**Background**

A supplier of workshop kits sells to home woodworkers and small joinery shops. They build their machines with hand tools and repair them themselves. Many want to cut full plywood sheets but have no room for a gantry machine. The product is a computer-controlled, cable-driven router sled. It lies on the sheet, carries a trim router, and hauls itself about on lines hooked to four fixed anchors beyond the sheet's corners.

**Goals**

- Bring the cutter to every point of a 2,440 × 1,220 mm sheet. The anchors form a centred rectangle between 3,200 × 2,500 and 3,600 × 2,800 mm.
- Cut through 18 mm sheet, and lift the cutter 25 mm clear of it.
- Pull steadily with at least 160 N on any line, and travel at 2,200 mm/min or more.
- Cut outlines true to 1 mm.
- Run 1,500 hours of cutting before a drive part wears out.
- Let a vacuum with a 35 mm nozzle draw off the chips.

**Constraints**

- Router, supplied by the user: 1.5 kg, aluminium barrel 69 mm in diameter and straight for 118 mm, 6.35 mm cutter, its own 120 V cord and switch.
- Anchor pins: 10 mm in diameter, near sheet level. Boards of the sheet's thickness border it.
- At most 425 mm across and 350 mm high with the cutter raised, supply cords aside.
- At most 8.5 kg with router and power supply.
- 24 V and 120 W in steady work. Only bought, approved units may carry mains voltage.
- Indoor use in wood dust.
- 3,000 kits a year, at a cost of no more than 300 US dollars each without the router.

The designer's answer:

**The sheet turned into numbers**

In the largest anchor frame the cutter stands up to √(3,020² + 2,010²) = 3,628 mm from an anchor. In the smallest it comes within 744 mm, and the direction to one anchor sweeps from 12.8 to 78.5 degrees, which is 66 degrees. I rate each line at 178 N and 2,500 mm/min, about a tenth above the brief.

**Four pulls that meet on the cutter's axis**

1. *Arms that swivel on the router.* Winches fixed 150 mm off the axis could twist the sled with 178 × 0.15 = 27 N m. So each line gets a flat arm that turns on the router's barrel and points at its anchor. The acetal arms run directly on the aluminium, 69.4 on 69 mm. Four large ball bearings would turn more freely, but the cost aim rules them out for so slow a motion.

2. *Toothed belt.* Roller chain about 6 mm high would wind 4.23 m into a coil of √(46.2² + 4,233 × 6/π) = 101 mm radius, too large to fit between the guides. Wire rope winds small but can slip on a measuring wheel. A 6 mm wide, 2 mm pitch belt with steel cords is 1.4 mm thick and has teeth to count. Each is 4.42 m long.

3. *Opposite arms are neighbours in the stack.* Arms lie 22 mm apart, with diagonal partners next to each other. Two opposed pulls then tilt the machine with only 178 × 0.022 = 3.9 N m. Counting only 6.4 of its 6.9 kg, to be safe, its weight resists with 6.4 × 9.81 × 0.171 = 10.7 N m about the edge of the flat.

4. *Posts between the arms.* Two clamps grip the barrel above and below the arms, and four posts at 98 mm radius join them. Putting the guides outside the arms would free the swing, but they would then stand in the way of the belts and need a wider sled. The posts limit each arm to 49 degrees. The throat at its tip therefore opens by 17 degrees each way, so the belt can turn about 16 degrees further round a roller: 81 degrees in all, against 66. The clamps are waisted to let the gearmotors swing past.

**Eleven newton metres in a 22 mm layer**

5. *Gearmotor and train.* At the nearest anchor the coil's working radius is up to 61.5 mm, so the spool needs 178 × 0.0615 = 10.9 N m. A brushed 24 V motor with a 36 mm planetary gearbox gives 2.1 N m at 61 rpm. Steel gears of 12 and 13 teeth drive the spool's 84: 2.1 × 7 × 0.75 = 11.0 N m. Direct drive would ask 11 N m of a gearbox with a 4 N m peak. The idler places the motor at 86 mm radius, where its 18 mm radius clears the 63.5 mm rings of the arms above. A ball bearing carries the shaft's tip.

6. *Spool teeth.* The load is 11.0/0.063 = 175 N. On one tooth tip that gives 6 × 175 × 3.1/(8 × 3.7²) = 30 MPa. Unfilled polycarbonate endures 10 to 20 MPa over a million loads, glass-filled nylon about 50, both handbook values. So the spool is PA6-GF30, with module 1.5 teeth that have no draft over 8 mm.

7. *Measuring the belt itself.* The coil's radius changes as it unwinds, so motor turns do not give length. The belt drives a 22-tooth roller, 44 mm a turn, with a magnet under a 12-bit sensor: 0.011 mm a count. The rollers stand 0.9 mm apart, less than the belt's thickness, so it cannot skip.

**Lifting the router**

8. *The whole carriage rides up and down.* Lifting only the router would take away the barrel as the arms' pivot. Two 10 mm hardened rods carry four ball bushings, and two small steppers turn Tr8 × 2 screws. Each screw lifts about 0.17/(0.0035 × 0.30) = 160 N, against a carriage of about 50 N, and holds without a brake. Travel is 50 mm.

9. *Risers.* They steady the rods' tops and stop the carriage when the steppers stall, at about 150 N a side.

10. *Router clamps.* In each, two bolts press a T-shaped wedge on the barrel. The 0.3 mm of bore play lies on the wedge's side, so the router centres.

**Sliding face, chips and wiring**

11. *Sled.* A 6 mm aluminium disc of this size weighs 1.9 kg and still needs its wells and sockets added. A moulded dish, 382 mm across, has a 3 mm floor under open honeycomb and includes them. Its rim curls up to ride over edges.

12. *Dust.* A basin leads from the cutter to the front, under a clear acrylic cover and an ABS hood with the 35 mm port.

13. *Electronics.* They snap onto the router's top and travel with the motors. Encoder cables and motor leads hang in loops that follow the swing. Each motor driver has a 2 A fuse. The mains supply stays on the floor. The stop box, into which it and the router plug, stays within the user's reach.

**How the pieces are made**

- Sled, posts, clamps, wedges, risers and their tops, rod clamps, rollers, belt ends, board cover: moulded PBT-GF30, with draft and thin ribbed walls.
- Arm halves: moulded acetal. One shape serves all eight, so one mould makes 24,000 a year.
- Spool: PA6-GF30, with two slides for the belt's groove.
- Belt guard and board base: moulded PC. Hood: moulded ABS, with a slide for the port.
- Drive and idler gears: sintered and hardened steel. Rods: cut from ground shafting.
- Dust cover: laser-cut, so it needs no mould.
- Circuit boards: FR4.
- Bought: gearmotors, steppers with screws, nuts, bushings, bearings, idler shafts, magnets, belts, bolts, fan, connectors, 24 V supply, stop box.

**Assembly and repair**

1. Press each belt's end into its spool with a drop of glue, and wind it on.
2. Fit encoder board, gearmotor, gears, guard, spool and rollers to one arm half, and close it with nine bolts.
3. Fit steppers, dust cover, hood, rods and rod clamps to the sled.
4. Clamp the upper ring and posts to the router, slide on four arms, and add the lower ring.
5. Lower the carriage onto the rods, draw it down with the screws, and bolt on the risers and their tops.
6. Fit board, cover, fan and cables, then the belt ends. Plug router and supply into the stop box.

Most joints are M3 × 12 bolts in trapped locknuts. To reach an arm, take off the riser tops, run the carriage up off its screws and remove the lower clamp.

**Check against the brief**

- *Reach:* met. The belts reach about 4.09 m with one turn left on the drum, against 3.63 m.
- *Depth and lift:* met. The cutter goes 20 mm below the sliding face and 30 mm above it, against 18 and 25 mm.
- *Pull:* missed by a line alone. The drive gives 178 N at the nearest anchor. The belt and its two ends are to be pull-tested. Under the tilt limit below, no line can pull that hard, or even 160 N, unless the opposite line holds back. With the carriage right down the belts run 48 to 114 mm above the sliding face, so alone the lowest may pull 7/0.048 = 146 N and the top one 7/0.114 = 61 N. Whether enough is left to cut with is to be tested too. For 160 N alone this stack of arms needs a wider or heavier sled than the brief allows, even with the belts lower, unless the buyer agrees to count a line that works against its opposite.
- *Travel speed:* met. On the bare drum, 61/7 × 2π × 46.9 = 2,570 mm/min, against 2,200.
- *Accuracy:* to be tested. With an arm on its post and the belt turned 8.9 degrees, length is off by 109.5 × (1 − cos 8.9°) = 1.3 mm. I estimate 0.6 mm at the cutter, near the sheet's edges. That leaves out the belts' stretch, which may exceed 1 mm: it must be worked out from their stiffness, and the control must correct both.
- *Life:* not shown. 1,500 hours put at most 0.8 million loads on a tooth. Where the melt fronts meet in the spool, strength falls to about 60 per cent, which uses up the margin at full pull, even before the notch at the root is counted. So the spool needs thicker or wider teeth. The motors' brushes are the other doubt: the maker must state their life at 1.1 A, and if it is short, brushless motors must replace them.
- *Vacuum port:* met, 35 mm. Its draw is to be tested.
- *Size:* met, 382 mm across (limit 425) and about 310 mm high over the motor leads (limit 350).
- *Mass:* met, 7.4 kg with the supply, and 7.9 kg with the stop box and its plug too, against 8.5 kg.
- *Power:* to be tested. Four motors take 4 × 1.1 × 24 = 106 W and the fan 2 W, which leaves 12 W for steppers and boards.
- *Mains voltage:* not shown. Only router, supply and the bought stop box carry it, but the supply's specification must still demand an approved unit.
- *Fits:* met. The belt ends' 10.2 mm eyes take the 10 mm pins, and the clamps' 69.3 mm bores close on the 69 mm barrel.
- *Cost:* not costed. Arms without large bearings, shared moulds, brushed motors and a laser-cut cover serve it. Quotes must show whether a kit stays within 300 US dollars.
- *Wood dust:* not shown. The arms have no dust seals. These must be added, unless a long run in dust proves them needless.

A trade-off I accept: the inner belt stop is felt by motor current. Still open: at the end of its swing the top arm's motor may brush a soft cable plug, which needs a shorter or angled boot.

Two dangers I don't accept. The stop box answers the first; the second holds up the machine's release until its limit is tested:

- Without a stop button the user could stop the machine only at the mains. So router and supply both plug into one bought, approved outlet box, kept within the user's reach, with a latching stop button and a separate start button, so that unlatching alone doesn't start the router; it adds to the cost.
- If the cutter jams, full pull on the top belt can lift the sled's rim. So the control must keep the belts' joint tilting moment, reckoned from the motors' currents, to 7 N m at most, two thirds of the 10.7 N m that the weight resists; this is to be tested with the router off, and may slow heavy cuts. With the lowest belt pulling alone, the jammed cutter, held up to 20 mm below the sliding face, adds up to 146 × 0.02 = 2.9 N m. That leaves under a tenth in hand, so the limit must be lowered to count it.

design.py (build123d, millimetres) builds the pieces and their assembly, and ends with product, the parts list, where each made piece names the folder of its shop programs. Its other words: bodies: what moves as one, the first standing still; joins: how the copies of a body hold; joints: a tree, each at 0 in the pose drawn; stops: copies that meet at the end of a range; couples: gears, screws, belts and cables; cables: drawn only; order: each copy with the way it comes from, and how far; show: about six seconds of the product at work; digs: goes into the ground; yearly: how many are made in a year; spec: the ratings, loads, sizes and flows of such a product; drives: what moves each axis; tools: tool points with their payload. Part 1 of 3:

FILE: design.py
"""A router sled that pulls itself over a sheet on four belts."""

import math

from build123d import *


# Mouldings and their M3 fastenings
DRAFT, FINE_DRAFT, SHUT_OFF = 1.0, 0.6, 3.2  # the last where steel shuts on steel
BOLT_D, BOLT_LONG, BOLT_SHORT, WEDGE_BOLT_L, BOLT_HOLE = 3, 12, 6, 16, 3.4
HEAD_D, HEAD_H, HEAD_ROOM = 5.7, 1.65, 6.3  # ISO 7380
NUT_AF, NUT_H, LOCKNUT_H, NUT_TRAP_AF = 5.5, 2.4, 4, 5.8  # a trap takes a nut or a button head
NUT_GRIP_AF, NUT_RAMP = 5.42, 1  # a deep trap narrows to this over its floor, so that a nut pushed home stays there
GRIP = 0.06  # how tight a press fit in a moulding is
BOSS_D, BOLT_FLOOR, LEAD_IN, LAND = 9.5, 3.5, 0.4, 1.5  # a land is the part of a deep seat that has no draft

# Sled
SLED_R, SLED_H, SLED_CURL, SLED_FLOOR = 191, 19, 20, 3
DECK_Z, CELL_PITCH, CELL_RIB = 11, 16.4, 1.3
TALL_RIB, TALL_RIB_YS = 2, (71, 30, -40)
BASIN_R, BASIN_Y, THROAT_R, THROAT_Y, BASIN_WALL = 77, -80, 40, -10, 2
CUTTER_HOLE = 35
WELL_D, WELL_WALL, WELL_Z, STEPPER_FENCE_Z = 60, 2, 4, 9
STEPPER_SEAT_Z, STEPPER_PAD_D, STEPPER_SCREW_Z = 5, 8.5, 2.5  # the screws' heads lie sunk in the sliding face
SOCKET_D, SOCKET_TOP, SOCKET_TAPER, SOCKET_SLIT = 16.2, 27, 5, 2  # inside the rod clamp
SPARE_BOSSES = [(124, 46.5), (74, 96.5), (124, 96.5), (143, -22.5), (143, -72), (93.5, -71)]
DUST_T, DUST_HALF_W, DUST_FRONT, DUST_SHOULDER, DUST_BACK = 3, 78, -84, 14, (30, 50)
DUST_BOLTS, DUST_HOLE = [(29, -79), (69, 3), (24, 41)], 3.8
HOOD_WALL, HOOD_EDGE, HOOD_DRAFT, HOOD_BOLTS = 2, 6, 2, [(67, -132), (82, -95)]  # the hood is fitted for a vacuum, and comes off with these bolts
ROOF_AT, ROOF_SLOPE = (128, 33), 20  # radius and height: a cone about the router, under the lowest arm and its belt
PORT_D, PORT_Z, PORT_END = 35, 40, -190  # the socket takes a 35 vacuum nozzle
TUNNEL = [(-122, 13, 20), (-148, 22, PORT_Z), (-165, 22, PORT_Z)]  # y, radius and height of its centre; it rises from the roof to the port

# Z axis: rods on x, lead screws on y
POST_R, Z_TRAVEL = 98, 50
ROD_D, ROD_L, ROD_Z = 10, 200, 2
ROD_CLAMP_D, ROD_CLAMP_H, ROD_CLAMP_T, ROD_CLAMP_BOLT_R = 20, 18, 3.5, 14.5
CONE_GRIP = 0.01  # the rod's own grip spreads the slit cone too: drawn home, the rod clamp is stretched by under 0.5%
STEPPER_W, STEPPER_H, STEPPER_HOLES = 42, 23, 31  # NEMA 17
SCREW_D, SCREW_PITCH, SCREW_L = 8, 2, 90  # Tr8x2
LEAD_NUT_D, LEAD_NUT_L, LEAD_NUT_FLANGE, LEAD_NUT_T, LEAD_NUT_PCD = 10.2, 15, 22, 3.5, 16
BUSHING_D, BUSHING_L, CRUSH_RIBS, CRUSH_RIB_W = 19, 29, (45, 135, 225, 315), 1  # LM10UU, on ribs as long as itself
RISER_IN, RISER_FOOT_OUT, RISER_TOP_OUT, RISER_TOP_Z, RISER_W = 121, 183, 152, 200, 19.6
RISER_WALL, RISER_CELL, RISER_FOOT_W, RISER_FOOT_T = 2.4, 13, 35, 3
FOOT_BOLT_XS, FOOT_BOLT_Y, TOP_BOLT_XS, TOP_BOLT_Y = (128, 152.5, 177), 13.3, (126.5, 144), 5.6
RISER_TOP_T, CAP_D, CAP_H, CAP_SOCKET_L = 4.5, 14, 7.5, 14
TOP_RIB_W, TOP_RIB_H = 3.4, 11.5  # the rib bears the steppers' stall at the upper stop

# Carriage
STACK_Z, ARM_PITCH = 109, 22  # the middle of the four arms
BARREL_D = 69  # trim router body
POST_HALF_L, POST_D, POST_EAR_R, POST_EAR_D, POST_EAR_H, POST_BORE = 47, 27, 14.2, 9.4, 7.5, 17.6
POST_BOLT_Y, POST_ROD_HOLE, POST_DOWEL, POST_DOWEL_L = 8.6, 11, (-6, 7), 2.2  # bolts and dowels between the halves
NEST_H, NEST_ARC, PILOT_PLAY = 2.5, 36, 0.05  # three lips on each pad of a clamp centre its post
CLAMP_R, CLAMP_H, CLAMP_WALL, CLAMP_FLOOR, CLAMP_LAND, CLAMP_COLLAR, CLAMP_CELL = 60, 10, 2.4, 2.5, 2.9, 3, 13
CLAMP_ARM_W, CLAMP_SHOULDER, CLAMP_WAIST, CLAMP_PAD_D, CLAMP_RECESS_D, CLAMP_PAD_FLOOR = 29, 68, (81, 9.8), 30, 23, 4
WEDGE_ANGLE, WEDGE_SECTOR, WEDGE_STEM, WEDGE_BAR_X, WEDGE_BAR_W, WEDGE_BAR_T, WEDGE_GAP = 135, 27, 4.2, 53, 23, 7, 0.8
WEDGE_BOLT_Y, WEDGE_BOLT_Z, WEDGE_NUT_X = 7, 6.3, 49  # at 250 N a bolt the bar bears 28 MPa, and the two wedges hold the barrel with 500 N
CLAMP_PLAY = 0.3  # of the bore, all on the wedge's side, so that the wedged barrel stands on the axis

# Arms, from the lowest: bottom left, top right, bottom right, top left
ARM_ANGLES, BELT_OUT = (203, 25.5, 316, 147), (450, 475, 330, 425)
ARM_R, ARM_HALF_H, ARM_PLATE, ARM_WALL, ARM_WALL_XS = 63.5, 10.9, 2.6, 2, (80, 119)
WALL_END_X, WALL_END_YS, WALL_END_R = 67, (32.1, 33.7), 0.5  # toward the spool the walls flare, clear of the belt's run from a full coil
NOTCH_X, NOTCH_HALF_W = 120, 5.8  # the belt end stops in the notch, against the jaws of the throat
THROAT_W, THROAT_FLARE = 4, 17  # the throat opens to both sides: while the arm lies on a post, its belt turns on round a roller
NOSE = [(48, 29), (58, 37), (88, 21), (113, 17.4), (126.5, 15.2), (126.5, NOTCH_HALF_W), (NOTCH_X, NOTCH_HALF_W)]
FAIRLEAD_X, FAIRLEAD_R = 115, 10  # the plates curve away in the throat, for a belt that slopes by up to 30 degrees
EAR_RELIEF, EAR_RELIEF_R, EAR_RELIEF_Z = (11, 9.4), 0.8, 5.8  # a relief in each flank lets the lowest and the highest arm pass a post's inner ear
HUB_BORE_R, HUB_R, HUB_BOLT_R, HUB_BOLTS = 34.7, 43.2, 38.9, 7  # inside the spool
RECESS_R, RECESS = 65.4, 0.6  # room in the plates for the spool's flange and teeth
TIP_BOLT, NOSE_BOSS_Z, MOTOR_SEAT_Z = (121.5, 10.6), 13.4, 15.4
DOWEL, DOWEL_D, DOWEL_PLAY, PEG, PEG_D = (97, 15.6), 3, 0.1, (103, 14.5), 2
MOTOR_X, MOTOR_D, MOTOR_PCD, MOTOR_PILOT, SHAFT_D, SHAFT_FLAT = 86, 36, 28, 22, 8, 3
GEARBOX_FLANGE_L, GEARBOX_RING_L, MOTOR_ADAPTER_L, MOTOR_CAN_L, TERMINAL_R = 7, 25, 5, 57, 14
MOTOR_PILOT_L, PILOT_LUG_R, PILOT_LUG_W = 2, 12.9, 7  # four lugs reach through the encoder board and centre the gearbox
MOTOR_TURNS = (0, 270, 180, 270)  # each motor on its four bolts
BEARING_D, BEARING_W, BEARING_RACE, BEARING_LIP = 14, 4, 10, 11.5  # MR148
MODULE, PRESSURE_ANGLE, BACKLASH = 1.5, 25, 0.2  # at this angle 12 teeth need no undercut
TOOTH_SHIFT, SPOOL_FLOAT = 0.15, 0.3  # the plastic teeth are this much thicker, the idler's thinner; the pull draws the spool toward the idler
SPOOL_TEETH, IDLER_TEETH, DRIVE_TEETH = 84, 13, 12
ROOT_FILLET, ROOT_ROUND_H = 0.55, 0.28  # the steel teeth stand on fillets; the spool's narrow gaps end in one round that runs into both flanks
TOOTH_FACE = 8  # so far the spool's teeth have no draft, and bear evenly; their ends taper and lead them into mesh
GEAR_Z, END_PLAY, GEAR_HUB_D, IDLER_SHAFT_D, IDLER_SHAFT_L, SET_SCREW_Z = -0.5, 0.2, 12, 6, 24, -4.3
IDLER_HUB_D, IDLER_BORE, DRIVE_PLAY = 12, 6.05, 0.08
SPOOL_BORE_R, DRUM_R, SPOOL_WEB, SPOOL_RIM_R, SPOOL_RIBS = 43.55, 46.2, 2.4, 57, 12  # the bore runs in silicone grease
FLANGE_R, GROOVE_W, GROOVE_FLARE = 64.5, 6.3, 0.3  # the groove takes the whole belt; flange and web prop the drum: a full coil at full pull closes the bore by under 0.4
ANCHOR_R, ANCHOR_TEETH, ANCHOR_SLOT, ANCHOR_RIDGE, ANCHOR_WALL, ANCHOR_WINDOW = 45.2, 8, 1.55, 0.55, 1.2, (7, 11)  # the belt's inner end
GATE_R, GATE_PAD_D, GATE_DIMPLE_D, GATE_DIMPLE, SPOOL_RIB_DROP = 52.5, 5.2, 3, 0.5, 1  # the gate is drilled off below the thrust face
BELT_L, BELT_W, BELT_T, BELT_PITCH, BELT_TOOTH, BELT_Z, COIL_R = 4420, 6, 1.4, 2, 0.75, -3.95, 61.5  # GT2
ROLLER_X, ROLLER_Y, ROLLER_D, ROLLER_TEETH, JOURNAL_L, MAGNET_D, MAGNET_H = 109.5, 7.2, 13.5, 22, 2.8, 5, 3  # too close for the belt to skip
SEAT_RELIEF = (6, 5)  # between the rollers' bearings
GUARD = [(59.5, 30), (62.5, 31.8), (91, 16.9), (91, 13.5), (79.5, 9.3), (71, 11), (64.5, 13.5)]
GUARD_FENCES = [((71.5, 14.2), (79.5, 10.5)), ((87, 17.8), (89.5, 16.4))]
GUARD_BOLTS_AT, GUARD_BOLT_R, GUARD_PAD, GUARD_T, FENCE_T = (68.8, 22.3), 4.7, 1, 3.4, 1.6  # the pads keep the bolts' tips off the belt
END_H, END_NOSE_W, END_BOLT_X, END_EYE_X, END_EYE_D, END_D = 7.3, 10, 27, 41, 10.2, 19  # the eye takes a 10 anchor pin
END_LOOP_R, END_LOOP_SLOT, END_SLOT, END_TEETH = 4.2, 1.6, 2, 8  # two belts, teeth in teeth, are 2.05 thick: the slot pinches them

# Router
BARREL_Z, HEAD_Z, ROUTER_TOP, COLLET_Z, CUTTER_Z, CUTTER_D = 50, 169.5, 216, 28, 4, 6.35
HEAD_SECTIONS = [(1.5, 39, 43, 30), (16.5, 42, 51, 33), (27, 41.5, 50, 33), (37, 39.5, 43, 32), (46.5, 33, 35.5, 29)]  # height, radius, reach toward the cord, radius there
HEAD_SHOULDERS = [(3, 15, 44), (14, 25, 57), (25, 25, 57)]  # height, half width and reach beside the cord
HEAD_WELL, HEAD_WELL_D, HEAD_WELL_Z = (25.5, 25.5), 7.5, 200
CORD_AT, CORD_SWING, CORD_DROOP, BOOT_L, BOOT_D, STRAP_AT, STRAP_W = (0, -68, 197), -10, 5, 86, 13, 11, 18

# Electronics
BOARD_T, BOARD_R, BOARD_Z, BOARD_BOLT_R, BOARD_BOLT_ANGLES = 1.6, 43, 229, 38, (57, 147, 250)
LEG_R, LEG_D, LEG_ANGLES, BASE_PLATE_Z, BASE_T = 21.5, 9, (20, 58, 122, 160), 6, 3
PRONG_W, PRONG_T, PRONG_L, PRONG_BARB, BARB_BACK = 4, 1.4, 6.8, 0.5, 45  # they snap into the router's air slots, and pull out again by hand
KEY_D, KEY_L = 5.5, 8  # a leg that enters a screw well of the router, so that the base goes on one way only
COVER_R, COVER_TOP, COVER_EDGE, COVER_WALL, COVER_WELL_D, WELL_FLOOR = 46, 264, 10, 2.2, 7.4, 2.5
GRILLE_R, GRILLE_PITCH, GRILLE_AF = 33.5, 6.7, 5.2
FAN_W, FAN_T, FAN_HOLES, FAN_ANGLE, FAN_TOP, FAN_FLANGE, FAN_HUB = 60, 10, 50, -12, 256.5, 3, 26
JACK_W, JACK_H, JACK_L, JACK_MOUTH, JACK_Y, JACK_PEG_X, JACK_PEG_PITCH = 15.2, 13.4, 17.8, 42.5, 7.8, 34.9, 11.4  # RJ45
PLUG_W, PLUG_H, PLUG_IN, PLUG_OUT = 11.7, 8, 11, 31
ENCODER_R, ENCODER_TAB, ENCODER_JACK, UPRIGHT_JACK_L = 18.5, (124.5, 17.5), (114.5, 4.5), 16
XH_PITCH, XH_H, XH_L, XH_MOUTH, XH_PLUG_OUT = 2.5, 6, 7, 44.5, 2.5  # JST XH
MOTOR_PORTS, STEPPER_PORTS, USB_PORT, FAN_PORT = (226, 41, 316, 132), (90, 293), 72.5, (-11, 8)
XT60_W, XT60_H, XT60_L, XT60_PIN_IN, XT60_PLUG_OUT, XT60_PIN, XT60_PIN_D = 15.5, 8.2, 18.2, 16.35, 10, (3.6, -38), 2.7  # XT60PW-M
XT60_LUG, XT60_LUG_SLOT, BOARD_TAB = (6.75, -44), (1.7, 0.6), (16.4, 48)  # a tab of the board carries the socket and takes its lugs
BRIDGE_R, BRIDGE_BODY, STEP_DRIVERS, STEP_DRIVER_BODY = 27.5, (3.9, 4.9, 1.6), [(3, 26), (9, -26.5)], (5, 5, 0.9)
SINK_W, SINK_H, SINK_FINS = 8, 5, 5

# Ratings
FEED, Z_FEED, Z_THRUST, SPINDLE_RPM = 2500, 300, 300, 27000
GEARMOTOR_RATED, GEARMOTOR_PEAK = 2.1, 2.7  # N m, at 1.1 A and at the bridge's limit of 1.4 A
TRAIN_EFFICIENCY = 0.75  # two meshes, the idler's bore and the spool on its hub, run dry; 0.85 in their grease


def polar(r, angle, about=(0, 0)):
    return about[0] + r * math.cos(math.radians(angle)), about[1] + r * math.sin(math.radians(angle))


def lean(height, draft=DRAFT):
    """How far a drafted wall moves in over its height."""
    return abs(height) * math.tan(math.radians(draft))


def across_x(spots):
    return [(side * x, y) for x, y in spots for side in (1, -1)]


def across_y(spots):
    return [(x, side * y) for x, y in spots for side in (1, -1)]


def square_of(side, angle=0, about=(0, 0)):
    return [polar(side / math.sqrt(2), angle + 45 + 90 * k, about) for k in range(4)]


# Sizes that follow from the others
BOARD_TOP = BOARD_Z + BOARD_T
ARM_ROOM = ARM_HALF_H - ARM_PLATE
GEAR_TOP = ARM_ROOM - END_PLAY
SPOOL_ROOM = ARM_ROOM + RECESS
SPOOL_END = SPOOL_ROOM - END_PLAY
SPOOL_ROOT_R = MODULE * (SPOOL_TEETH / 2 - 1.25)
XT60_MOUTH = XT60_PIN_IN - XT60_PIN[1]
Z_LOWEST = STEPPER_SEAT_Z + STEPPER_H - (STACK_Z - POST_HALF_L - CLAMP_H)
MOTOR_Z = MOTOR_SEAT_Z + BOARD_T
MOTOR_L = GEARBOX_FLANGE_L + GEARBOX_RING_L + MOTOR_ADAPTER_L + MOTOR_CAN_L
SPOOL_TO_IDLER, IDLER_TO_MOTOR = MODULE * (SPOOL_TEETH + IDLER_TEETH) / 2 + SPOOL_FLOAT, MODULE * (IDLER_TEETH + DRIVE_TEETH) / 2
IDLER_ANGLE = -math.degrees(math.acos((SPOOL_TO_IDLER**2 + MOTOR_X**2 - IDLER_TO_MOTOR**2) / (2 * SPOOL_TO_IDLER * MOTOR_X)))
IDLER_AT = polar(SPOOL_TO_IDLER, IDLER_ANGLE)
ROLLERS_AT = across_y([(ROLLER_X, ROLLER_Y)])  # the first has the magnet
MOTOR_BOLTS = [polar(MOTOR_PCD / 2, 90 * k, (MOTOR_X, 0)) for k in range(4)]
GUARD_BOLTS = [(*polar(GUARD_BOLT_R, 120 * k, GUARD_BOLTS_AT), 120 * k + 30) for k in range(3)]
HUB_SPOTS = [(*polar(HUB_BOLT_R, a), a + 30) for a in (180 + 360 * k / HUB_BOLTS for k in range(HUB_BOLTS))]
ARM_BOLTS = HUB_SPOTS + [(*spot, 0) for spot in across_y([TIP_BOLT])]
POST_EARS = [(*polar(POST_EAR_R, a), a + 30) for a in (180, 60, -60)]
POST_BOLTS = across_y([(0, POST_BOLT_Y)])
RODS_AT, SCREWS_AT = across_x([(POST_R, 0)]), across_y([(0, POST_R)])
ROD_CLAMP_BOLTS = [polar(ROD_CLAMP_BOLT_R, 90 * k) for k in range(4)]
FOOT_BOLTS = across_y([(x, FOOT_BOLT_Y) for x in FOOT_BOLT_XS])
TOP_BOLTS = across_y([(x, TOP_BOLT_Y) for x in TOP_BOLT_XS])
STEPPER_BOLTS = [spot for at in SCREWS_AT for spot in square_of(STEPPER_HOLES, about=at)]
SLED_BOSSES = across_x(SPARE_BOSSES + DUST_BOLTS + HOOD_BOLTS + FOOT_BOLTS + [(POST_R + x, y) for x, y in ROD_CLAMP_BOLTS])
BOARD_BOLTS = [polar(BOARD_BOLT_R, a) for a in BOARD_BOLT_ANGLES]
FAN_BOLTS = square_of(FAN_HOLES, FAN_ANGLE)
LEGS = [(*polar(LEG_R, side * a), side * a) for a in LEG_ANGLES for side in (1, -1)]
PILOT_LUGS = [(MOTOR_X, 0, 45 + 90 * k) for k in range(4)]
FAN_SCREW_Z = COVER_TOP - 2.5
MOTOR_SCREW_Z = ARM_ROOM + 1.9
ON_FLOOR = (Align.CENTER, Align.CENTER, Align.MIN)


# Features that the pieces share. A drafted feature narrows from z0 toward z1.


def places(spots, z=0):
    """Locations for spots (x, y) or (x, y, angle)."""
    return [Pos(spot[0], spot[1], z) * Rot(0, 0, spot[2] if len(spot) > 2 else 0) for spot in spots]


def prisms(sketch, z0, z1, draft=DRAFT):
    """The sketch's faces as drafted solids."""
    solids = []
    for face in sketch.faces():
        solid = Solid.extrude(face.moved(Pos(0, 0, z0)), (0, 0, z1 - z0))
        if draft:
            sides = [f for f in solid.faces() if abs(f.normal_at().Z) < 0.5]
            solid = solid.draft(sides, Plane((0, 0, z0), z_dir=(0, 0, z1 - z0)), draft)
        solids.append(solid)
    return solids


def pad(sketch, z0, z1, draft=DRAFT, spots=((0, 0),), mode=Mode.ADD):
    solids = prisms(sketch, z0, z1, draft)
    with Locations(*places(spots)):
        add(solids, mode=mode)


def pocket(sketch, z0, z1, draft=DRAFT, spots=((0, 0),)):
    pad(sketch, z0, z1, draft, spots, Mode.SUBTRACT)


def disc(d):
    with BuildSketch() as sketch:
        Circle(d / 2)
    return sketch.sketch


def ring(outer_d, inner_d):
    with BuildSketch() as sketch:
        Circle(outer_d / 2)
        Circle(inner_d / 2, mode=Mode.SUBTRACT)
    return sketch.sketch


def hexagon(across_flats, angle=0):
    with BuildSketch() as sketch:
        RegularPolygon(across_flats / 2, 6, major_radius=False, rotation=angle)
    return sketch.sketch


def oblong(x0, x1, y0, y1, radius=0):
    with BuildSketch() as sketch:
        with Locations(((x0 + x1) / 2, (y0 + y1) / 2)):
            Rectangle(x1 - x0, y1 - y0)
        if radius:
            fillet(sketch.vertices(), radius)
    return sketch.sketch


def centred(width, depth, radius=0):
    return oblong(-width / 2, width / 2, -depth / 2, depth / 2, radius)


def outline(corners, radius=0):
    turn = sum(x0 * y1 - x1 * y0 for (x0, y0), (x1, y1) in zip(corners, [*corners[1:], corners[0]]))
    with BuildSketch() as sketch:
        Polygon(*(corners if turn > 0 else corners[::-1]), align=None)
        if radius:
            fillet(sketch.vertices(), radius)
    return sketch.sketch


def bar(start, end, width):
    with BuildSketch() as sketch:
        SlotCenterPoint((Vector(start) + Vector(end)) / 2, end, width)
    return sketch.sketch


def egg(a, radius_a, b, radius_b):
    """Two circles and the tangents between them."""
    toward = math.degrees(math.atan2(b[1] - a[1], b[0] - a[0]))
    spread = math.degrees(math.acos((radius_a - radius_b) / math.dist(a, b)))
    on_a, on_b = ([polar(r, toward + turn, at) for turn in (spread, far, -spread)] for at, r, far in ((a, radius_a, 180), (b, radius_b, 0)))
    with BuildSketch() as sketch:
        with BuildLine():
            ThreePointArc(*on_a)
            Line(on_a[2], on_b[2])
            ThreePointArc(*on_b[::-1])
            Line(on_b[0], on_a[0])
        make_face()
    return sketch.sketch


def turned(profile, mode=Mode.ADD, spots=((0, 0),)):
    """A profile of (radius, z) revolved about z."""
    solid = Solid.revolve(Plane.XZ * outline(profile).face(), 360, Axis.Z)
    with Locations(*places(spots)):
        add(solid, mode=mode)


def holes(spots, d, z0, z1):
    with Locations(*places(spots, min(z0, z1))):
        Cylinder(d / 2, abs(z1 - z0), align=ON_FLOOR, mode=Mode.SUBTRACT)


def seats(spots, d, mouth, floor):
    """Round seats with a lead-in."""
    way = math.copysign(LEAD_IN, floor - mouth)
    turned([(0, mouth), (d / 2 + LEAD_IN, mouth), (d / 2, mouth + way), (d / 2, floor), (0, floor)], Mode.SUBTRACT, spots)


def deep_seat(d, mouth, floor):
    """The profile of a drafted seat with a lead-in, which grips with its land."""
    way = math.copysign(1, floor - mouth)
    wide = d / 2 + lean(floor - mouth - way * LAND, FINE_DRAFT)
    return [(0, mouth), (wide + LEAD_IN, mouth), (wide, mouth + way * LEAD_IN), (d / 2, floor - way * LAND), (d / 2, floor), (0, floor)]


def nut_traps(spots, mouth, floor):
    pocket(hexagon(NUT_TRAP_AF + 2 * lean(mouth - floor, FINE_DRAFT)), mouth, floor, FINE_DRAFT, spots)


def gripping_traps(spots, mouth, floor, heads=False, mode=Mode.SUBTRACT):
    """Traps that lead a nut down a ramp into a tight seat. With heads the seat's flats are hollowed for a button head, and its corners grip."""
    way = math.copysign(1, mouth - floor)
    levels = [(mouth, NUT_TRAP_AF + 2 * lean(mouth - floor, FINE_DRAFT)), (floor + way * (NUT_H + NUT_RAMP), NUT_TRAP_AF),
              (floor + way * NUT_H, NUT_GRIP_AF + 2 * lean(NUT_H, FINE_DRAFT)), (floor, NUT_GRIP_AF)]
    for (z0, wide), (z1, narrow) in zip(levels, levels[1:]):
        pad(hexagon(wide), z0, z1, math.degrees(math.atan2((wide - narrow) / 2, abs(z1 - z0))), spots, mode)
    if heads:
        pad(disc(HEAD_D + 0.05), mouth, floor, 0, spots, mode)


def dowel(spot, z, length):
    """A moulded pin with a lead-in, along z."""
    edge = z + length - math.copysign(LEAD_IN, length)
    turned([(0, z), (DOWEL_D / 2, z), (DOWEL_D / 2, edge), (DOWEL_D / 2 - LEAD_IN, z + length), (0, z + length)], spots=[spot])


def lattice(pitch, reach, about=(0, 0)):
    """Centres of honeycomb cells whose points look along y."""
    n = int(reach / pitch * 1.2) + 1
    spots = [((i + j % 2 / 2) * pitch, j * pitch * math.sqrt(3) / 2) for i in range(-n, n + 1) for j in range(-n, n + 1)]
    return [(about[0] + x, about[1] + y) for x, y in spots if math.hypot(x, y) < reach]


def honeycomb(region, spots, across_flats, least=0.9):
    """The cells that lie in a region; scraps too narrow for the mould's steel stay filled."""
    cell = hexagon(across_flats, 30).face()
    cells = [scrap for place in places(spots) for face in region.faces() for scrap in (cell.moved(place).intersect(face) or [])]
    return Sketch([c for c in cells if isinstance(c, Face) and c.area > least * c.outer_wire().length])


def gear_outline(teeth):
    """Involute spur teeth, the first one on +x."""
    thickness = (math.pi * MODULE - BACKLASH) / 2 + (-TOOTH_SHIFT if teeth == IDLER_TEETH else TOOTH_SHIFT)
    pitch_r = MODULE * teeth / 2
    base_r = pitch_r * math.cos(math.radians(PRESSURE_ANGLE))
    tip_r, root_r, moulded = pitch_r + MODULE, pitch_r - 1.25 * MODULE, teeth == SPOOL_TEETH
    foot_r = root_r + (ROOT_ROUND_H if moulded else 0)
    start_r = max(base_r, foot_r)
    knots = [start_r, tip_r] if moulded else [start_r, start_r + (tip_r - start_r) / 4, tip_r]  # a pinion's flank curves fast near its base circle

    def half_angle(r):
        involute = lambda at: math.tan(math.acos(base_r / at)) - math.acos(base_r / at)
        return math.degrees(thickness / (2 * pitch_r) + involute(pitch_r) - involute(max(r, base_r)))

    edges = []
    for k in range(teeth):
        middle, step = 360 * k / teeth, 360 / teeth
        at = lambda r, side: polar(r, middle + side * half_angle(r))
        for side in (-1, 1):
            edges += [Edge.make_three_point_arc(at(r0, side), at((r0 + r1) / 2, side), at(r1, side)) for r0, r1 in zip(knots, knots[1:])]
            if start_r > foot_r:
                edges.append(Edge.make_line(at(foot_r, side), at(start_r, side)))
        edges.append(Edge.make_three_point_arc(at(tip_r, -1), polar(tip_r, middle), at(tip_r, 1)))
        edges.append(Edge.make_three_point_arc(at(foot_r, 1), polar(root_r, middle + step / 2), polar(foot_r, middle + step - half_angle(foot_r))))
    face = Face(Wire(edges))
    return face if moulded else face.fillet_2d(ROOT_FILLET, [v for v in face.vertices() if math.hypot(v.X, v.Y) < root_r + ROOT_FILLET / 2])


# Made pieces


def dish(inset):
    """The sled's half section, inset from its underside."""
    r, flat = SLED_CURL - inset, SLED_R - SLED_CURL
    rim = -math.degrees(math.asin((SLED_CURL - SLED_H) / r))
    arc = [polar(r, a, (flat, SLED_CURL)) for a in (-90, -45, rim)]
    with BuildSketch(Plane.XZ) as sketch:
        with BuildLine():
            ThreePointArc(*arc)
            Polyline(arc[2], (0, SLED_H), (0, inset), arc[0])
        make_face()
    return sketch.sketch


def basin(grow=0):
    return egg((0, BASIN_Y), BASIN_R + grow, (0, THROAT_Y), THROAT_R + grow)


def sled_walls():
    """What stands on the sled's floor between the cells of the honeycomb."""
    sunk, rib = SLED_FLOOR - 1, TALL_RIB / 2 + lean(SLED_H)
    neck_r = SOCKET_D / 2 - lean(SOCKET_TOP - DECK_Z, SOCKET_TAPER)
    with BuildPart() as ribs:
        pad(centred(2 * SLED_R, 2 * rib), sunk, SLED_H, DRAFT, [(0, TALL_RIB_YS[0])])
        pad(oblong(DUST_HALF_W + 1, SLED_R, -rib, rib), sunk, SLED_H, DRAFT, [(0, y, a) for y in TALL_RIB_YS[1:] for a in (0, 180)])
        pad(disc(WELL_D), sunk, SLED_H, DRAFT, SCREWS_AT)
        revolve(dish(SLED_FLOOR / 2), Axis.Z, mode=Mode.INTERSECT)
    with BuildPart() as walls:
        add(ribs.part)
        # a slit cone that the rod clamp squeezes on the rod
        turned([(0, sunk), (SOCKET_D / 2 + lean(DECK_Z), sunk), (SOCKET_D / 2, DECK_Z), (neck_r, SOCKET_TOP), (0, SOCKET_TOP)], spots=RODS_AT)
        pocket(centred(SOCKET_SLIT, 2 * SOCKET_D), SOCKET_TOP, DECK_Z + 4, DRAFT, RODS_AT)
    return walls.part


def sled_cells(walls):
    """The honeycomb's cells, each trimmed by the dish and by what stands in it."""
    low, high, reach = SLED_FLOOR - 1, DECK_Z + 0.5, CELL_PITCH / math.sqrt(3)
    cell, boss = prisms(hexagon(CELL_PITCH - CELL_RIB, 30), high, SLED_FLOOR)[0], prisms(disc(BOSS_D), low, high + 1)[0]
    room = Solid.revolve(dish(SLED_FLOOR).face(), 360, Axis.Z)
    standing = [*prisms(basin(BASIN_WALL), low, high + 1), *walls.solids(), *[place * boss for place in places(SLED_BOSSES)]]
    boxes = [wall.bounding_box() for wall in standing]
    cells = []
    for x, y in lattice(CELL_PITCH, SLED_R):
        scraps = [cell.moved(Pos(x, y))]
        if math.hypot(x, y) + reach > SLED_R - SLED_CURL:
            scraps = list(scraps[0].intersect(room) or [])
        for wall, box in zip(standing, boxes):
            if box.min.X - reach < x < box.max.X + reach and box.min.Y - reach < y < box.max.Y + reach:
                scraps = [solid for scrap in scraps for solid in (scrap - wall).solids()]
        cells += [c for c in scraps if isinstance(c, Solid) and c.volume > 0.55 * c.area]
    return cells


def make_sled():
    walls = sled_walls()
    with BuildPart() as sled:
        revolve(dish(0), Axis.Z)
        revolve(dish(SLED_FLOOR) & Plane.XZ * oblong(0, SLED_R, DECK_Z, SLED_H), Axis.Z, mode=Mode.SUBTRACT)
        pocket(basin(), DECK_Z, SLED_FLOOR)
        add(walls)
        pad(disc(BOSS_D), SLED_FLOOR - 1, DECK_Z, DRAFT, across_x(DUST_BOLTS[:1]))  # these two stand in the basin
        pocket(disc(WELL_D - 2 * WELL_WALL - 0.6), SLED_H, WELL_Z, DRAFT, SCREWS_AT)
        pad(disc(STEPPER_PAD_D), WELL_Z, STEPPER_SEAT_Z, DRAFT, STEPPER_BOLTS)
        pad(oblong(STEPPER_W / 2 + 0.3, STEPPER_W / 2 + 2.1, -18, 18), WELL_Z, STEPPER_FENCE_Z, DRAFT, [(*at, a) for at in SCREWS_AT for a in (0, 180)])
        add(sled_holes(), mode=Mode.SUBTRACT)
        add(sled_cells(walls), mode=Mode.SUBTRACT, clean=False)
    return sled.part


def sled_holes():
    """All that is cored in the sled: nuts and the steppers' screws lie sunk in its underside."""
    grip_r = (ROD_D - GRIP) / 2
    with BuildPart() as cores:
        gripping_traps(SLED_BOSSES, 0, DECK_Z - BOLT_FLOOR, mode=Mode.ADD)
        pad(disc(BOLT_HOLE), 0, DECK_Z, 0, SLED_BOSSES + STEPPER_BOLTS)
        pad(disc(HEAD_ROOM), 0, STEPPER_SCREW_Z, 0, STEPPER_BOLTS)
        turned([(0, 0), (CUTTER_HOLE / 2 + 1, 0), (CUTTER_HOLE / 2, 1), (CUTTER_HOLE / 2, SLED_FLOOR), (0, SLED_FLOOR)])
        turned([(0, ROD_Z), (grip_r, ROD_Z), (grip_r, SOCKET_TOP - LEAD_IN), (ROD_D / 2 + LEAD_IN, SOCKET_TOP), (0, SOCKET_TOP)], spots=RODS_AT)
    return cores.part


def dust_cover_outline():
    half = [(DUST_HALF_W, DUST_FRONT), (DUST_HALF_W, DUST_SHOULDER), DUST_BACK]
    with BuildSketch() as sketch:
        add(outline(half + [(-x, y) for x, y in half[::-1]], 2))
        with Locations(SCREWS_AT[1]):
            Circle(WELL_D / 2 + 0.4, mode=Mode.SUBTRACT)
        Circle(CUTTER_HOLE / 2, mode=Mode.SUBTRACT)
        with Locations(*across_x(DUST_BOLTS)):
            Circle(DUST_HOLE / 2, mode=Mode.SUBTRACT)
    return sketch.sketch


def make_dust_cover():
    with BuildPart() as cover:
        extrude(dust_cover_outline(), DUST_T)
    return cover.part


HOOD_BACK = DUST_FRONT - 0.2


def hood_wall(inset):
    """The round wall that stands on the basin's edge, as a solid."""
    return prisms(Pos(0, BASIN_Y) * disc(2 * (BASIN_R + HOOD_WALL - inset)), DECK_Z, 2 * PORT_Z, HOOD_DRAFT)[0]


def arch(y, r, z):
    """A section across the hood's tunnel: a half round on drafted legs."""
    foot = r + lean(z, HOOD_DRAFT)
    with BuildSketch(Plane.XZ.offset(-y)) as sketch:
        with BuildLine():
            ThreePointArc((r, z), (0, z + r), (-r, z))
            Polyline((-r, z), (-foot, 0), (foot, 0), (r, z))
        make_face()
    return sketch.sketch


def hood_body(inset):
    """The hood's outside, or what lies so far inside it: a sloping roof, and a tunnel that rises from it to the port."""
    roof = [(r, ROOF_AT[1] + (r - ROOF_AT[0]) * math.tan(math.radians(ROOF_SLOPE)) - inset / math.cos(math.radians(ROOF_SLOPE))) for r in (SLED_R, BASIN_R)]
    with BuildPart() as tunnel:
        loft([arch(y, r - inset, z) for y, r, z in TUNNEL], ruled=True)
        add(hood_wall(inset), mode=Mode.INTERSECT)
    with BuildPart() as body:
        turned([(BASIN_R, DECK_Z), (SLED_R, DECK_Z), *roof])
        add(hood_wall(inset), mode=Mode.INTERSECT)
        split(bisect_by=Plane.XZ.offset(-BASIN_Y), keep=Keep.TOP)
        fillet(body.edges().group_by(lambda edge: round(edge.center().Z, 1))[-1], HOOD_EDGE - inset)
        add(tunnel.part)
        pad(oblong(-SLED_R, SLED_R, -SLED_R, HOOD_BACK - inset), DECK_Z, 2 * PORT_Z, DRAFT, mode=Mode.INTERSECT)
        pocket(disc(WELL_D + 2 * (inset + lean(2 * PORT_Z))), 2 * PORT_Z, DECK_Z, DRAFT, SCREWS_AT[1:])
    return body.part


def make_dust_hood():
    """Roofs the front of the basin from the dust cover's edge on, round the stepper's well."""
    ears = across_x(HOOD_BOLTS)
    port = Plane((0, PORT_END, PORT_Z), z_dir=(0, 1, 0))
    length = BASIN_Y - BASIN_R + 2 * HOOD_WALL - PORT_END + 2
    with BuildPart() as hood:
        add(hood_body(0))
        for x, y in ears:
            pad(bar((x, y), polar(BASIN_R - 4, math.degrees(math.atan2(y - BASIN_Y, x)), (0, BASIN_Y)), BOSS_D - 0.5), DECK_Z, DECK_Z + DUST_T)
        with Locations(port):
            Cone(PORT_D / 2 + HOOD_WALL, PORT_D / 2 + HOOD_WALL + lean(length, FINE_DRAFT), length, align=ON_FLOOR)
            Cone(PORT_D / 2 + lean(length, FINE_DRAFT), PORT_D / 2, length, align=ON_FLOOR, mode=Mode.SUBTRACT)
        chamfer(hood.edges().group_by(Axis.Y)[0].sort_by(SortBy.LENGTH)[0], LEAD_IN)
        add(hood_body(HOOD_WALL), mode=Mode.SUBTRACT)
        holes(ears, BOLT_HOLE, DECK_Z, DECK_Z + DUST_T)
    return hood.part


ROD_CHAMFER = 0.8


def make_guide_rod():
    with BuildPart() as rod:
        Cylinder(ROD_D / 2, ROD_L, align=ON_FLOOR)
        chamfer(rod.edges().filter_by(GeomType.CIRCLE), ROD_CHAMFER)
    return rod.part


def make_rod_clamp():
    with BuildSketch() as flange:
        Circle(ROD_CLAMP_D / 2 + 1.5)
        for angle in (0, 90):
            SlotCenterToCenter(2 * ROD_CLAMP_BOLT_R, BOSS_D - 0.5, rotation=angle)
    with BuildPart() as clamp:
        pad(flange.sketch, 0, ROD_CLAMP_T)
        pocket(disc(BOLT_HOLE + 0.1), ROD_CLAMP_T, 0, DRAFT, ROD_CLAMP_BOLTS)
        pad(disc(ROD_CLAMP_D + 2 * lean(ROD_CLAMP_H)), 0, ROD_CLAMP_H)
        pocket(disc(SOCKET_D - CONE_GRIP), 0, ROD_CLAMP_H, SOCKET_TAPER)
    return clamp.part


def make_riser():
    """Lies as it is moulded: x runs out from the router, y is the height, z the thickness."""
    foot_top, nut_seat, half = DECK_Z + RISER_FOOT_T, RISER_TOP_Z - BOLT_FLOOR, RISER_W / 2
    slope = (RISER_FOOT_OUT - RISER_TOP_OUT) / (RISER_TOP_Z - DECK_Z)

    def side(inset, low, high):
        out = lambda y: RISER_FOOT_OUT - slope * (y - DECK_Z) - inset
        return outline([(RISER_IN + inset, low), (out(low), low), (out(high), high), (RISER_IN + inset, high)])

    window_low = nut_seat - LOCKNUT_H - 2
    field = side(RISER_WALL, foot_top + 0.5, window_low - RISER_WALL)
    spots = [s for s in lattice(RISER_CELL, 110, (RISER_IN + RISER_CELL * 0.65, RISER_TOP_Z / 2)) if RISER_IN - 5 < s[0] < RISER_FOOT_OUT]
    with BuildPart() as riser:
        pad(side(0, DECK_Z - 1, RISER_TOP_Z + 1), 0, half, FINE_DRAFT)
        pad(oblong(RISER_IN, RISER_FOOT_OUT, DECK_Z - 1, foot_top + lean(FOOT_BOLT_Y - HEAD_D / 2, FINE_DRAFT)), 0, RISER_FOOT_W / 2, FINE_DRAFT)
        pad(oblong(0, SLED_R, DECK_Z, RISER_TOP_Z), 0, RISER_FOOT_W, 0, mode=Mode.INTERSECT)  # sole and top are flat
        pocket(honeycomb(field, spots, RISER_CELL - CELL_RIB, 0.45), half, RISER_WALL / 2)
        seat = nut_seat + lean(half - TOP_BOLT_Y + NUT_AF / 2, FINE_DRAFT)
        pocket(oblong(-NUT_TRAP_AF / 2, NUT_TRAP_AF / 2, window_low, seat), half, RISER_WALL / 2, FINE_DRAFT, [(x, 0) for x in TOP_BOLT_XS])
        between = NUT_TRAP_AF / 2 + RISER_WALL
        for x0, x1 in ((TOP_BOLT_XS[0] + between, TOP_BOLT_XS[1] - between), (TOP_BOLT_XS[1] + between - 1, RISER_TOP_OUT - 1.2)):
            pocket(oblong(x0, x1, window_low, seat), half, RISER_WALL / 2)
        # open notches for the bolts
        for xs, z, y, length in ((FOOT_BOLT_XS, FOOT_BOLT_Y, foot_top + 1, RISER_FOOT_T + 1), (TOP_BOLT_XS, TOP_BOLT_Y, RISER_TOP_Z, BOLT_FLOOR + 1)):
            with BuildSketch(Plane.XZ.offset(-y)) as notches:
                for x in xs:
                    add(egg((x, z + 8), BOLT_HOLE / 2 + 0.2, (x, z), BOLT_HOLE / 2))
            extrude(notches.sketch, length, dir=(0, -1, 0), mode=Mode.SUBTRACT)
        mirror(about=Plane.XY)
    return riser.part


def make_riser_top():
    rod_end = ROD_Z + ROD_L - RISER_TOP_Z
    at = [(POST_R, 0)]
    with BuildSketch() as plan:
        add(oblong(POST_R, RISER_TOP_OUT, -RISER_W / 2, RISER_W / 2))
        with Locations(*at):
            Circle(RISER_W / 2)
    ridge = [(POST_R, CAP_H), (POST_R + CAP_D / 2, CAP_H), (RISER_IN, TOP_RIB_H), (2 * TOP_BOLT_XS[0] - RISER_IN, TOP_RIB_H), (RISER_TOP_OUT, CAP_H)]
    with BuildPart() as rib:
        pad(oblong(POST_R, RISER_TOP_OUT - 0.2, -TOP_RIB_W / 2, TOP_RIB_W / 2), RISER_TOP_T, TOP_RIB_H + 1, FINE_DRAFT)
        extrude(Plane.XZ * outline([*ridge, (RISER_TOP_OUT, 0), (POST_R, 0)]), TOP_RIB_W, both=True, mode=Mode.INTERSECT)
    with BuildPart() as top:
        pad(plan.sketch, 0, RISER_TOP_T)
        add(rib.part)
        pad(disc(CAP_D), RISER_TOP_T, CAP_H, DRAFT, at)
        pad(disc(CAP_D + 0.6), 0, -CAP_SOCKET_L, DRAFT, at)
        pocket(disc(CAP_D - 3.5), CAP_H, rod_end + 2, 10, at)
        turned(deep_seat(ROD_D + 0.05, -CAP_SOCKET_L, rod_end), Mode.SUBTRACT, at)
        pocket(disc(BOLT_HOLE + 0.1), CAP_H, 0, DRAFT, TOP_BOLTS + at)
    return top.part

def make_post_half():
    """z = 0 lies on a router clamp, +x looks away from the router."""
    floor, seat_r = POST_HALF_L - BOLT_FLOOR, (BUSHING_D - GRIP) / 2
    floor_r = seat_r + 0.1
    mouth_r = floor_r + lean(BUSHING_L, FINE_DRAFT)
    pin_at, hole_at = across_y([POST_DOWEL])
    with BuildPart() as ribs:
        pad(oblong(seat_r - 1, seat_r + 1, -CRUSH_RIB_W / 2, CRUSH_RIB_W / 2), BUSHING_L, 0.5, FINE_DRAFT, [(0, 0, a) for a in CRUSH_RIBS])
        turned([(0, 0), (seat_r + 1, 0), (seat_r, 2.5), (seat_r, BUSHING_L), (0, BUSHING_L)], Mode.SUBTRACT)
    with BuildPart() as post:
        pad(disc(POST_D), 0, POST_HALF_L, FINE_DRAFT)
        pad(disc(POST_EAR_D), 0, POST_EAR_H, DRAFT, POST_EARS)
        gripping_traps(POST_EARS, POST_HALF_L, BOLT_FLOOR)
        turned([(0, 0), (mouth_r + LEAD_IN, 0), (mouth_r, LEAD_IN), (floor_r, BUSHING_L), (0, BUSHING_L)], Mode.SUBTRACT)
        add(ribs.part)
        pocket(disc(POST_BORE), BUSHING_L, floor)
        gripping_traps(POST_BOLTS, 0, floor, heads=True)
        dowel(pin_at, POST_HALF_L, POST_DOWEL_L)
        seats([hole_at], DOWEL_D + DOWEL_PLAY, POST_HALF_L, POST_HALF_L - POST_DOWEL_L - 0.2)
        pocket(disc(BOLT_HOLE), BOLT_FLOOR, 0, DRAFT, POST_EARS)
        pocket(disc(BOLT_HOLE), POST_HALF_L, floor, DRAFT, POST_BOLTS)
        pocket(disc(POST_ROD_HOLE), floor, POST_HALF_L)
    return post.part


CLAMP_POSTS = [45, 135, 225, 315]
CLAMP_PADS = [Rot(0, 0, a) * Pos(POST_R, 0) for a in CLAMP_POSTS]


def on_pads(spots):
    return [tuple((frame * place).position)[:2] for frame in CLAMP_PADS for place in places(spots)]


def clamp_arm(inset):
    """One of the clamp's four arms, waisted to let the gearmotors swing."""
    w = CLAMP_ARM_W / 2 - inset
    curve = [(CLAMP_SHOULDER, w), (CLAMP_WAIST[0], CLAMP_WAIST[1] - inset), (POST_R - 6, w - 2)]
    with BuildSketch() as sketch:
        with BuildLine():
            ThreePointArc(*curve)
            Polyline(curve[0], (CLAMP_R - 10, w), (CLAMP_R - 10, -w), (CLAMP_SHOULDER, -w))
            ThreePointArc(*[(x, -y) for x, y in curve])
            Line(curve[2], (curve[2][0], -curve[2][1]))
        make_face()
    return sketch.sketch


def sector(angle):
    return outline([(0, 0), polar(2 * CLAMP_R, -angle), polar(2 * CLAMP_R, angle)])


def wedge_coring(grow=0):
    """Beside the wedge the clamp is smooth outside, and cored from its inner face."""
    bar_y, stem_y = WEDGE_BAR_W / 2 + 2.8 - grow, WEDGE_STEM + 0.5 - grow
    block = oblong(WEDGE_NUT_X - 8 + grow, CLAMP_R, -bar_y, bar_y) + oblong(0, CLAMP_R, -stem_y, stem_y)
    return (ring(2 * (CLAMP_R - CLAMP_WALL + grow), BARREL_D + 2 * (CLAMP_WALL - grow)) & sector(WEDGE_SECTOR + grow)) - block


def make_router_clamp():
    """z = 0 lies on the posts, the wedge is on +x."""
    bore_r, top = (BARREL_D + CLAMP_PLAY) / 2, CLAMP_H + CLAMP_COLLAR
    inner_d, outer_d = BARREL_D + 2 * CLAMP_WALL, 2 * (CLAMP_R - CLAMP_WALL)
    arms = [(0, 0, a) for a in CLAMP_POSTS]
    ears = on_pads(POST_EARS)
    ring_cells = honeycomb(ring(outer_d, inner_d + 0.6) - sector(WEDGE_SECTOR + 2), [polar(1, 0, s) for s in lattice(CLAMP_CELL, CLAMP_R + 5, (-1, 0))], CLAMP_CELL - CELL_RIB)
    arm_field = clamp_arm(CLAMP_WALL) - disc(2 * CLAMP_R) - Pos(POST_R, 0) * disc(CLAMP_PAD_D - 2) - Pos(POST_R - POST_EAR_R, 0) * disc(POST_EAR_D)
    arm_cells = honeycomb(arm_field, lattice(CLAMP_CELL, 2 * CLAMP_CELL, (CLAMP_SHOULDER + 5, 0)), CLAMP_CELL - CELL_RIB)
    with BuildPart() as clamp:
        pad(disc(2 * CLAMP_R), 0, CLAMP_H)
        pad(clamp_arm(0), 0, CLAMP_H, DRAFT, arms)
        pad(disc(CLAMP_PAD_D), 0, CLAMP_H, DRAFT, on_pads([(0, 0)]))
        pad(disc(POST_EAR_D), 0, CLAMP_H, DRAFT, ears)
        # lands on which the arms turn, and a collar with a notch under the router's cord
        pad(ring(2 * CLAMP_R, outer_d), 0, -CLAMP_LAND)
        pad(disc(inner_d), 0, -CLAMP_LAND)
        pad(disc(inner_d), CLAMP_H, top)
        pocket(oblong(0, CLAMP_R, -10, 10), top, CLAMP_H, 20, [(0, 0, 270 - WEDGE_ANGLE)])
        band = (WEDGE_BOLT_Z - 1.4, WEDGE_BOLT_Z + 1.4)
        turned([(0, -CLAMP_LAND), (bore_r + lean(band[0] + CLAMP_LAND), -CLAMP_LAND), (bore_r, band[0]), (bore_r, band[1]), (bore_r + lean(top - band[1]), top), (0, top)], Mode.SUBTRACT, [(CLAMP_PLAY / 2 - 0.02, 0)])
        pocket(ring_cells, CLAMP_H, CLAMP_FLOOR)
        pocket(arm_cells, CLAMP_H, CLAMP_FLOOR, DRAFT, arms)
        for side in (1, -1):
            pocket(bar((CLAMP_WAIST[0] - 1, side * 6), (CLAMP_WAIST[0] + 4.5, side * 6.6), 2.6), CLAMP_H, CLAMP_FLOOR, DRAFT, arms)
        pocket(wedge_coring(), 0, CLAMP_H - CLAMP_FLOOR)
        # each pad takes a post, and a rod or a lead screw's nut
        lip = ring(CLAMP_PAD_D, POST_D + PILOT_PLAY) & sector(NEST_ARC)
        pad(lip, 0, -NEST_H, 4, [(*polar(POST_R, a), a + turn) for a in CLAMP_POSTS for turn in (0, 120, -120)])
        pocket(disc(CLAMP_RECESS_D), CLAMP_H, CLAMP_PAD_FLOOR, DRAFT, on_pads([(0, 0)]))
        pocket(disc(HEAD_ROOM), CLAMP_H, BOLT_FLOOR, DRAFT, ears)
        pocket(disc(LEAD_NUT_D + 0.5), CLAMP_PAD_FLOOR, 0, DRAFT, on_pads([(0, 0)]))
        holes(ears + on_pads([polar(LEAD_NUT_PCD / 2, 90 * k) for k in range(4)]), BOLT_HOLE - 0.2, 0, CLAMP_PAD_FLOOR)
        # the wedge's channel, its nuts' slots and its bolts' holes
        pocket(oblong(0, CLAMP_R + 1, -WEDGE_STEM / 2 - 0.3, WEDGE_STEM / 2 + 0.3), top, CLAMP_FLOOR, FINE_DRAFT)
        pocket(oblong(WEDGE_BAR_X - WEDGE_GAP, CLAMP_R + 1, -WEDGE_BAR_W / 2 - WEDGE_GAP, WEDGE_BAR_W / 2 + WEDGE_GAP), CLAMP_H, CLAMP_FLOOR)
        slot = oblong(WEDGE_NUT_X - LOCKNUT_H - 0.3, WEDGE_NUT_X + lean(CLAMP_H - CLAMP_FLOOR - 1, FINE_DRAFT), -NUT_TRAP_AF / 2, NUT_TRAP_AF / 2)
        pocket(slot, CLAMP_H, CLAMP_FLOOR, FINE_DRAFT, across_y([(0, WEDGE_BOLT_Y)]))
        add(wedge_bolt_ways().solids(), mode=Mode.SUBTRACT)
    return clamp.part


def wedge_bolt_ways():
    with BuildPart() as ways:
        with BuildSketch(Plane.YZ.offset(WEDGE_BAR_X + WEDGE_BAR_T - WEDGE_BOLT_L - 0.8)):
            with Locations(*across_x([(WEDGE_BOLT_Y, WEDGE_BOLT_Z)])):
                Circle(BOLT_HOLE / 2)
        extrude(amount=1.5 * WEDGE_BOLT_L)
    return ways.part


def make_clamp_wedge():
    """Two bolts draw its bar toward the clamp, and so its stem onto the router; z runs down the stem."""
    height, length = 2 * (CLAMP_H - WEDGE_BOLT_Z), WEDGE_BAR_X - BARREL_D / 2
    with BuildPart() as wedge:
        pad(centred(WEDGE_BAR_W, height, 1), 0, -WEDGE_BAR_T, FINE_DRAFT)
        pocket(centred(WEDGE_STEM + 2, height / 3, 1), -WEDGE_BAR_T, -WEDGE_BAR_T / 2)
        pad(centred(WEDGE_STEM, height), 0, length + 1, FINE_DRAFT)
        with Locations((0, 0, WEDGE_BAR_X)):
            Cylinder(BARREL_D / 2, 2 * height, rotation=(90, 0, 0), mode=Mode.SUBTRACT)
        holes(across_x([(WEDGE_BOLT_Y, 0)]), BOLT_HOLE, -WEDGE_BAR_T, 0)
    return wedge.part


FLANK_NORMAL = math.degrees(math.atan2(NOSE[2][0] - NOSE[1][0], NOSE[1][1] - NOSE[2][1]))


def swing_limit(k):
    """How near its flank lets arm k come to a post's direction. A post is thickest toward the clamps."""
    from_clamp = POST_HALF_L - abs(k - 1.5) * ARM_PITCH - ARM_HALF_H
    reach = Vector(NOSE[1]).dot(Vector(polar(1, FLANK_NORMAL))) + POST_D / 2 - lean(from_clamp, FINE_DRAFT)
    return FLANK_NORMAL - math.degrees(math.acos(reach / POST_R))


def nose_outline():
    return outline(NOSE + [(x, -y) for x, y in NOSE[::-1]], 3) - oblong(NOTCH_X, NOTCH_X + 3.2, -NOTCH_HALF_W, NOTCH_HALF_W)


def wall_ends():
    """Each flank's wall runs on toward the spool, tapers and ends round."""
    root_x, normal = ARM_WALL_XS[0], math.radians(FLANK_NORMAL)
    outer = NOSE[1][1] - (root_x - NOSE[1][0]) / math.tan(normal)
    with BuildSketch() as sketch:
        add(outline([(root_x, outer), (root_x, outer - ARM_WALL / math.sin(normal)), *[(WALL_END_X, y) for y in WALL_END_YS]]))
        fillet(sketch.vertices().group_by(Axis.X)[0], WALL_END_R)
        mirror(about=Plane.XZ)
    return sketch.sketch


def throat():
    """The belt's way out, from between the rollers."""
    return outline(across_y([(FAIRLEAD_X, THROAT_W / 2)])[::-1] + across_y([(NOTCH_X + 1, THROAT_W / 2 + lean(NOTCH_X + 1 - FAIRLEAD_X, THROAT_FLARE))]))


def ear_reliefs():
    """The cores that stand where a post's inner ear does when the lowest or the highest arm lies on that post."""
    x, y = polar(POST_R - POST_EAR_R, swing_limit(0))
    core = prisms(centred(*EAR_RELIEF, EAR_RELIEF_R), ARM_HALF_H + GUARD_PAD, EAR_RELIEF_Z, SHUT_OFF)[0]
    return [place * core for place in places([(x, side * y, side * FLANK_NORMAL) for side in (1, -1)])]


def fairlead():
    """What the plate gives up in the throat: it curves away from the belt's edge."""
    centre = (FAIRLEAD_X, ARM_ROOM + FAIRLEAD_R)
    arc = [polar(FAIRLEAD_R, a, centre) for a in (-90, -72, -54)]
    with BuildPart() as flare:
        with BuildSketch(Plane.XZ):
            with BuildLine():
                ThreePointArc(*arc)
                Polyline(arc[2], (arc[2][0], ARM_ROOM), arc[0])
            make_face()
        extrude(amount=NOTCH_HALF_W, both=True)
        pad(throat(), ARM_ROOM, ARM_HALF_H, 0, mode=Mode.INTERSECT)
    return flare.part


def make_arm_half():
    """z = 0 is the face on which two of them meet, one turned over about x."""
    bearings = [(MOTOR_X, 0), *ROLLERS_AT]
    sockets, tips = across_y([IDLER_AT]), across_y([TIP_BOLT])
    pin_at, hole_at = across_y([DOWEL])
    with BuildSketch() as plan:
        Circle(ARM_R)
        add(nose_outline())
        add(wall_ends())
        Circle(HUB_BORE_R, mode=Mode.SUBTRACT)
    with BuildSketch() as flanks:
        add(nose_outline())
        offset(amount=-ARM_WALL, mode=Mode.SUBTRACT)
        add(oblong(*ARM_WALL_XS, -ARM_R, ARM_R), mode=Mode.INTERSECT)
        add(wall_ends())
        add(oblong(ROLLER_X, NOTCH_X, -TIP_BOLT[1], TIP_BOLT[1]), mode=Mode.SUBTRACT)
        add(oblong(NOTCH_X - ARM_WALL, NOTCH_X, -TIP_BOLT[1], TIP_BOLT[1]))
        add(throat(), mode=Mode.SUBTRACT)
    with BuildPart() as half:
        pad(plan.sketch, ARM_ROOM, ARM_HALF_H, 0)
        pocket(ring(2 * RECESS_R, 2 * HUB_R - 1), ARM_ROOM, SPOOL_ROOM, 0)
        add(fairlead(), mode=Mode.SUBTRACT)
        # inside: the hub on which the spool runs, the flanks and the bosses
        pad(ring(2 * HUB_R, 2 * (HUB_R - ARM_WALL)), SPOOL_ROOM, 0, FINE_DRAFT)
        pad(ring(2 * (HUB_BORE_R + ARM_WALL), 2 * HUB_BORE_R), ARM_ROOM, 0, FINE_DRAFT)
        pad(centred(6, BOSS_D), ARM_ROOM, 0, DRAFT, [(x, y, a - 30) for x, y, a in HUB_SPOTS])
        pad(flanks.sketch, ARM_ROOM, 0)
        pad(disc(BOSS_D), ARM_ROOM, 0, DRAFT, tips)
        pad(disc(2 * DOWEL_D + 0.4), ARM_ROOM, 0, DRAFT, [pin_at, hole_at])
        dowel(pin_at, 0, -DOWEL_D)
        # outside: bearing housings, and seats for the encoder board and the gearmotor
        pad(disc(BEARING_D + 7), ARM_HALF_H, NOSE_BOSS_Z, DRAFT, bearings[:1])
        pad(disc(BEARING_D + 4.4), ARM_HALF_H, NOSE_BOSS_Z, DRAFT, ROLLERS_AT)
        pad(disc(BOSS_D), ARM_HALF_H, NOSE_BOSS_Z, DRAFT, sockets)
        pad(disc(BOSS_D - 1), ARM_HALF_H, MOTOR_SEAT_Z, DRAFT, MOTOR_BOLTS)
        pad(oblong(BEARING_D / 2 + 2.5, PILOT_LUG_R, -PILOT_LUG_W / 2, PILOT_LUG_W / 2), ARM_HALF_H, MOTOR_Z - 0.2, DRAFT, PILOT_LUGS)
        seats(bearings[:1], MOTOR_PILOT + PILOT_PLAY, MOTOR_Z - 0.2, MOTOR_Z - MOTOR_PILOT_L - 0.2)
        pad(disc(HEAD_ROOM + 0.5), ARM_HALF_H, ARM_HALF_H + GUARD_PAD, DRAFT, GUARD_BOLTS)
        pad(disc(BOSS_D), ARM_HALF_H, MOTOR_SEAT_Z, DRAFT, tips)
        pad(disc(2 * PEG_D + 0.5), ARM_HALF_H, MOTOR_SEAT_Z, DRAFT, across_y([PEG]))
        pad(disc(PEG_D), MOTOR_SEAT_Z, MOTOR_Z, 3, across_y([PEG]))
        seats(bearings, BEARING_D - GRIP, ARM_ROOM, ARM_ROOM + BEARING_W)
        pocket(centred(*SEAT_RELIEF), ARM_ROOM, ARM_ROOM + BEARING_W, FINE_DRAFT, [(ROLLER_X, 0)])  # the rollers' seats run into each other
        holes(bearings, BEARING_LIP, ARM_ROOM, MOTOR_SEAT_Z)
        seats(sockets, IDLER_SHAFT_D - GRIP / 2, ARM_ROOM, IDLER_SHAFT_L / 2 + 0.25)
        seats([hole_at], DOWEL_D + DOWEL_PLAY, 0, ARM_HALF_H)
        pocket(disc(DOWEL_D + 0.2), ARM_HALF_H, ARM_WALL, FINE_DRAFT, [pin_at])
        gripping_traps(HUB_SPOTS, ARM_HALF_H, BOLT_FLOOR, heads=True)
        gripping_traps(tips, MOTOR_SEAT_Z, BOLT_FLOOR, heads=True)
        holes(ARM_BOLTS + MOTOR_BOLTS + GUARD_BOLTS, BOLT_HOLE, 0, MOTOR_SEAT_Z)
        holes(MOTOR_BOLTS, HEAD_ROOM, ARM_ROOM, MOTOR_SCREW_Z)
        add(ear_reliefs(), mode=Mode.SUBTRACT)
    return half.part


ANCHOR_STEP = math.degrees(BELT_PITCH / (ANCHOR_R + BELT_T / 4))
ANCHOR_ARC, BRIDGE_OUT = ANCHOR_TEETH * ANCHOR_STEP, ANCHOR_R + ANCHOR_SLOT + ANCHOR_WALL
GROOVE_LOW, GROOVE_HIGH = BELT_Z - GROOVE_W / 2, BELT_Z + GROOVE_W / 2
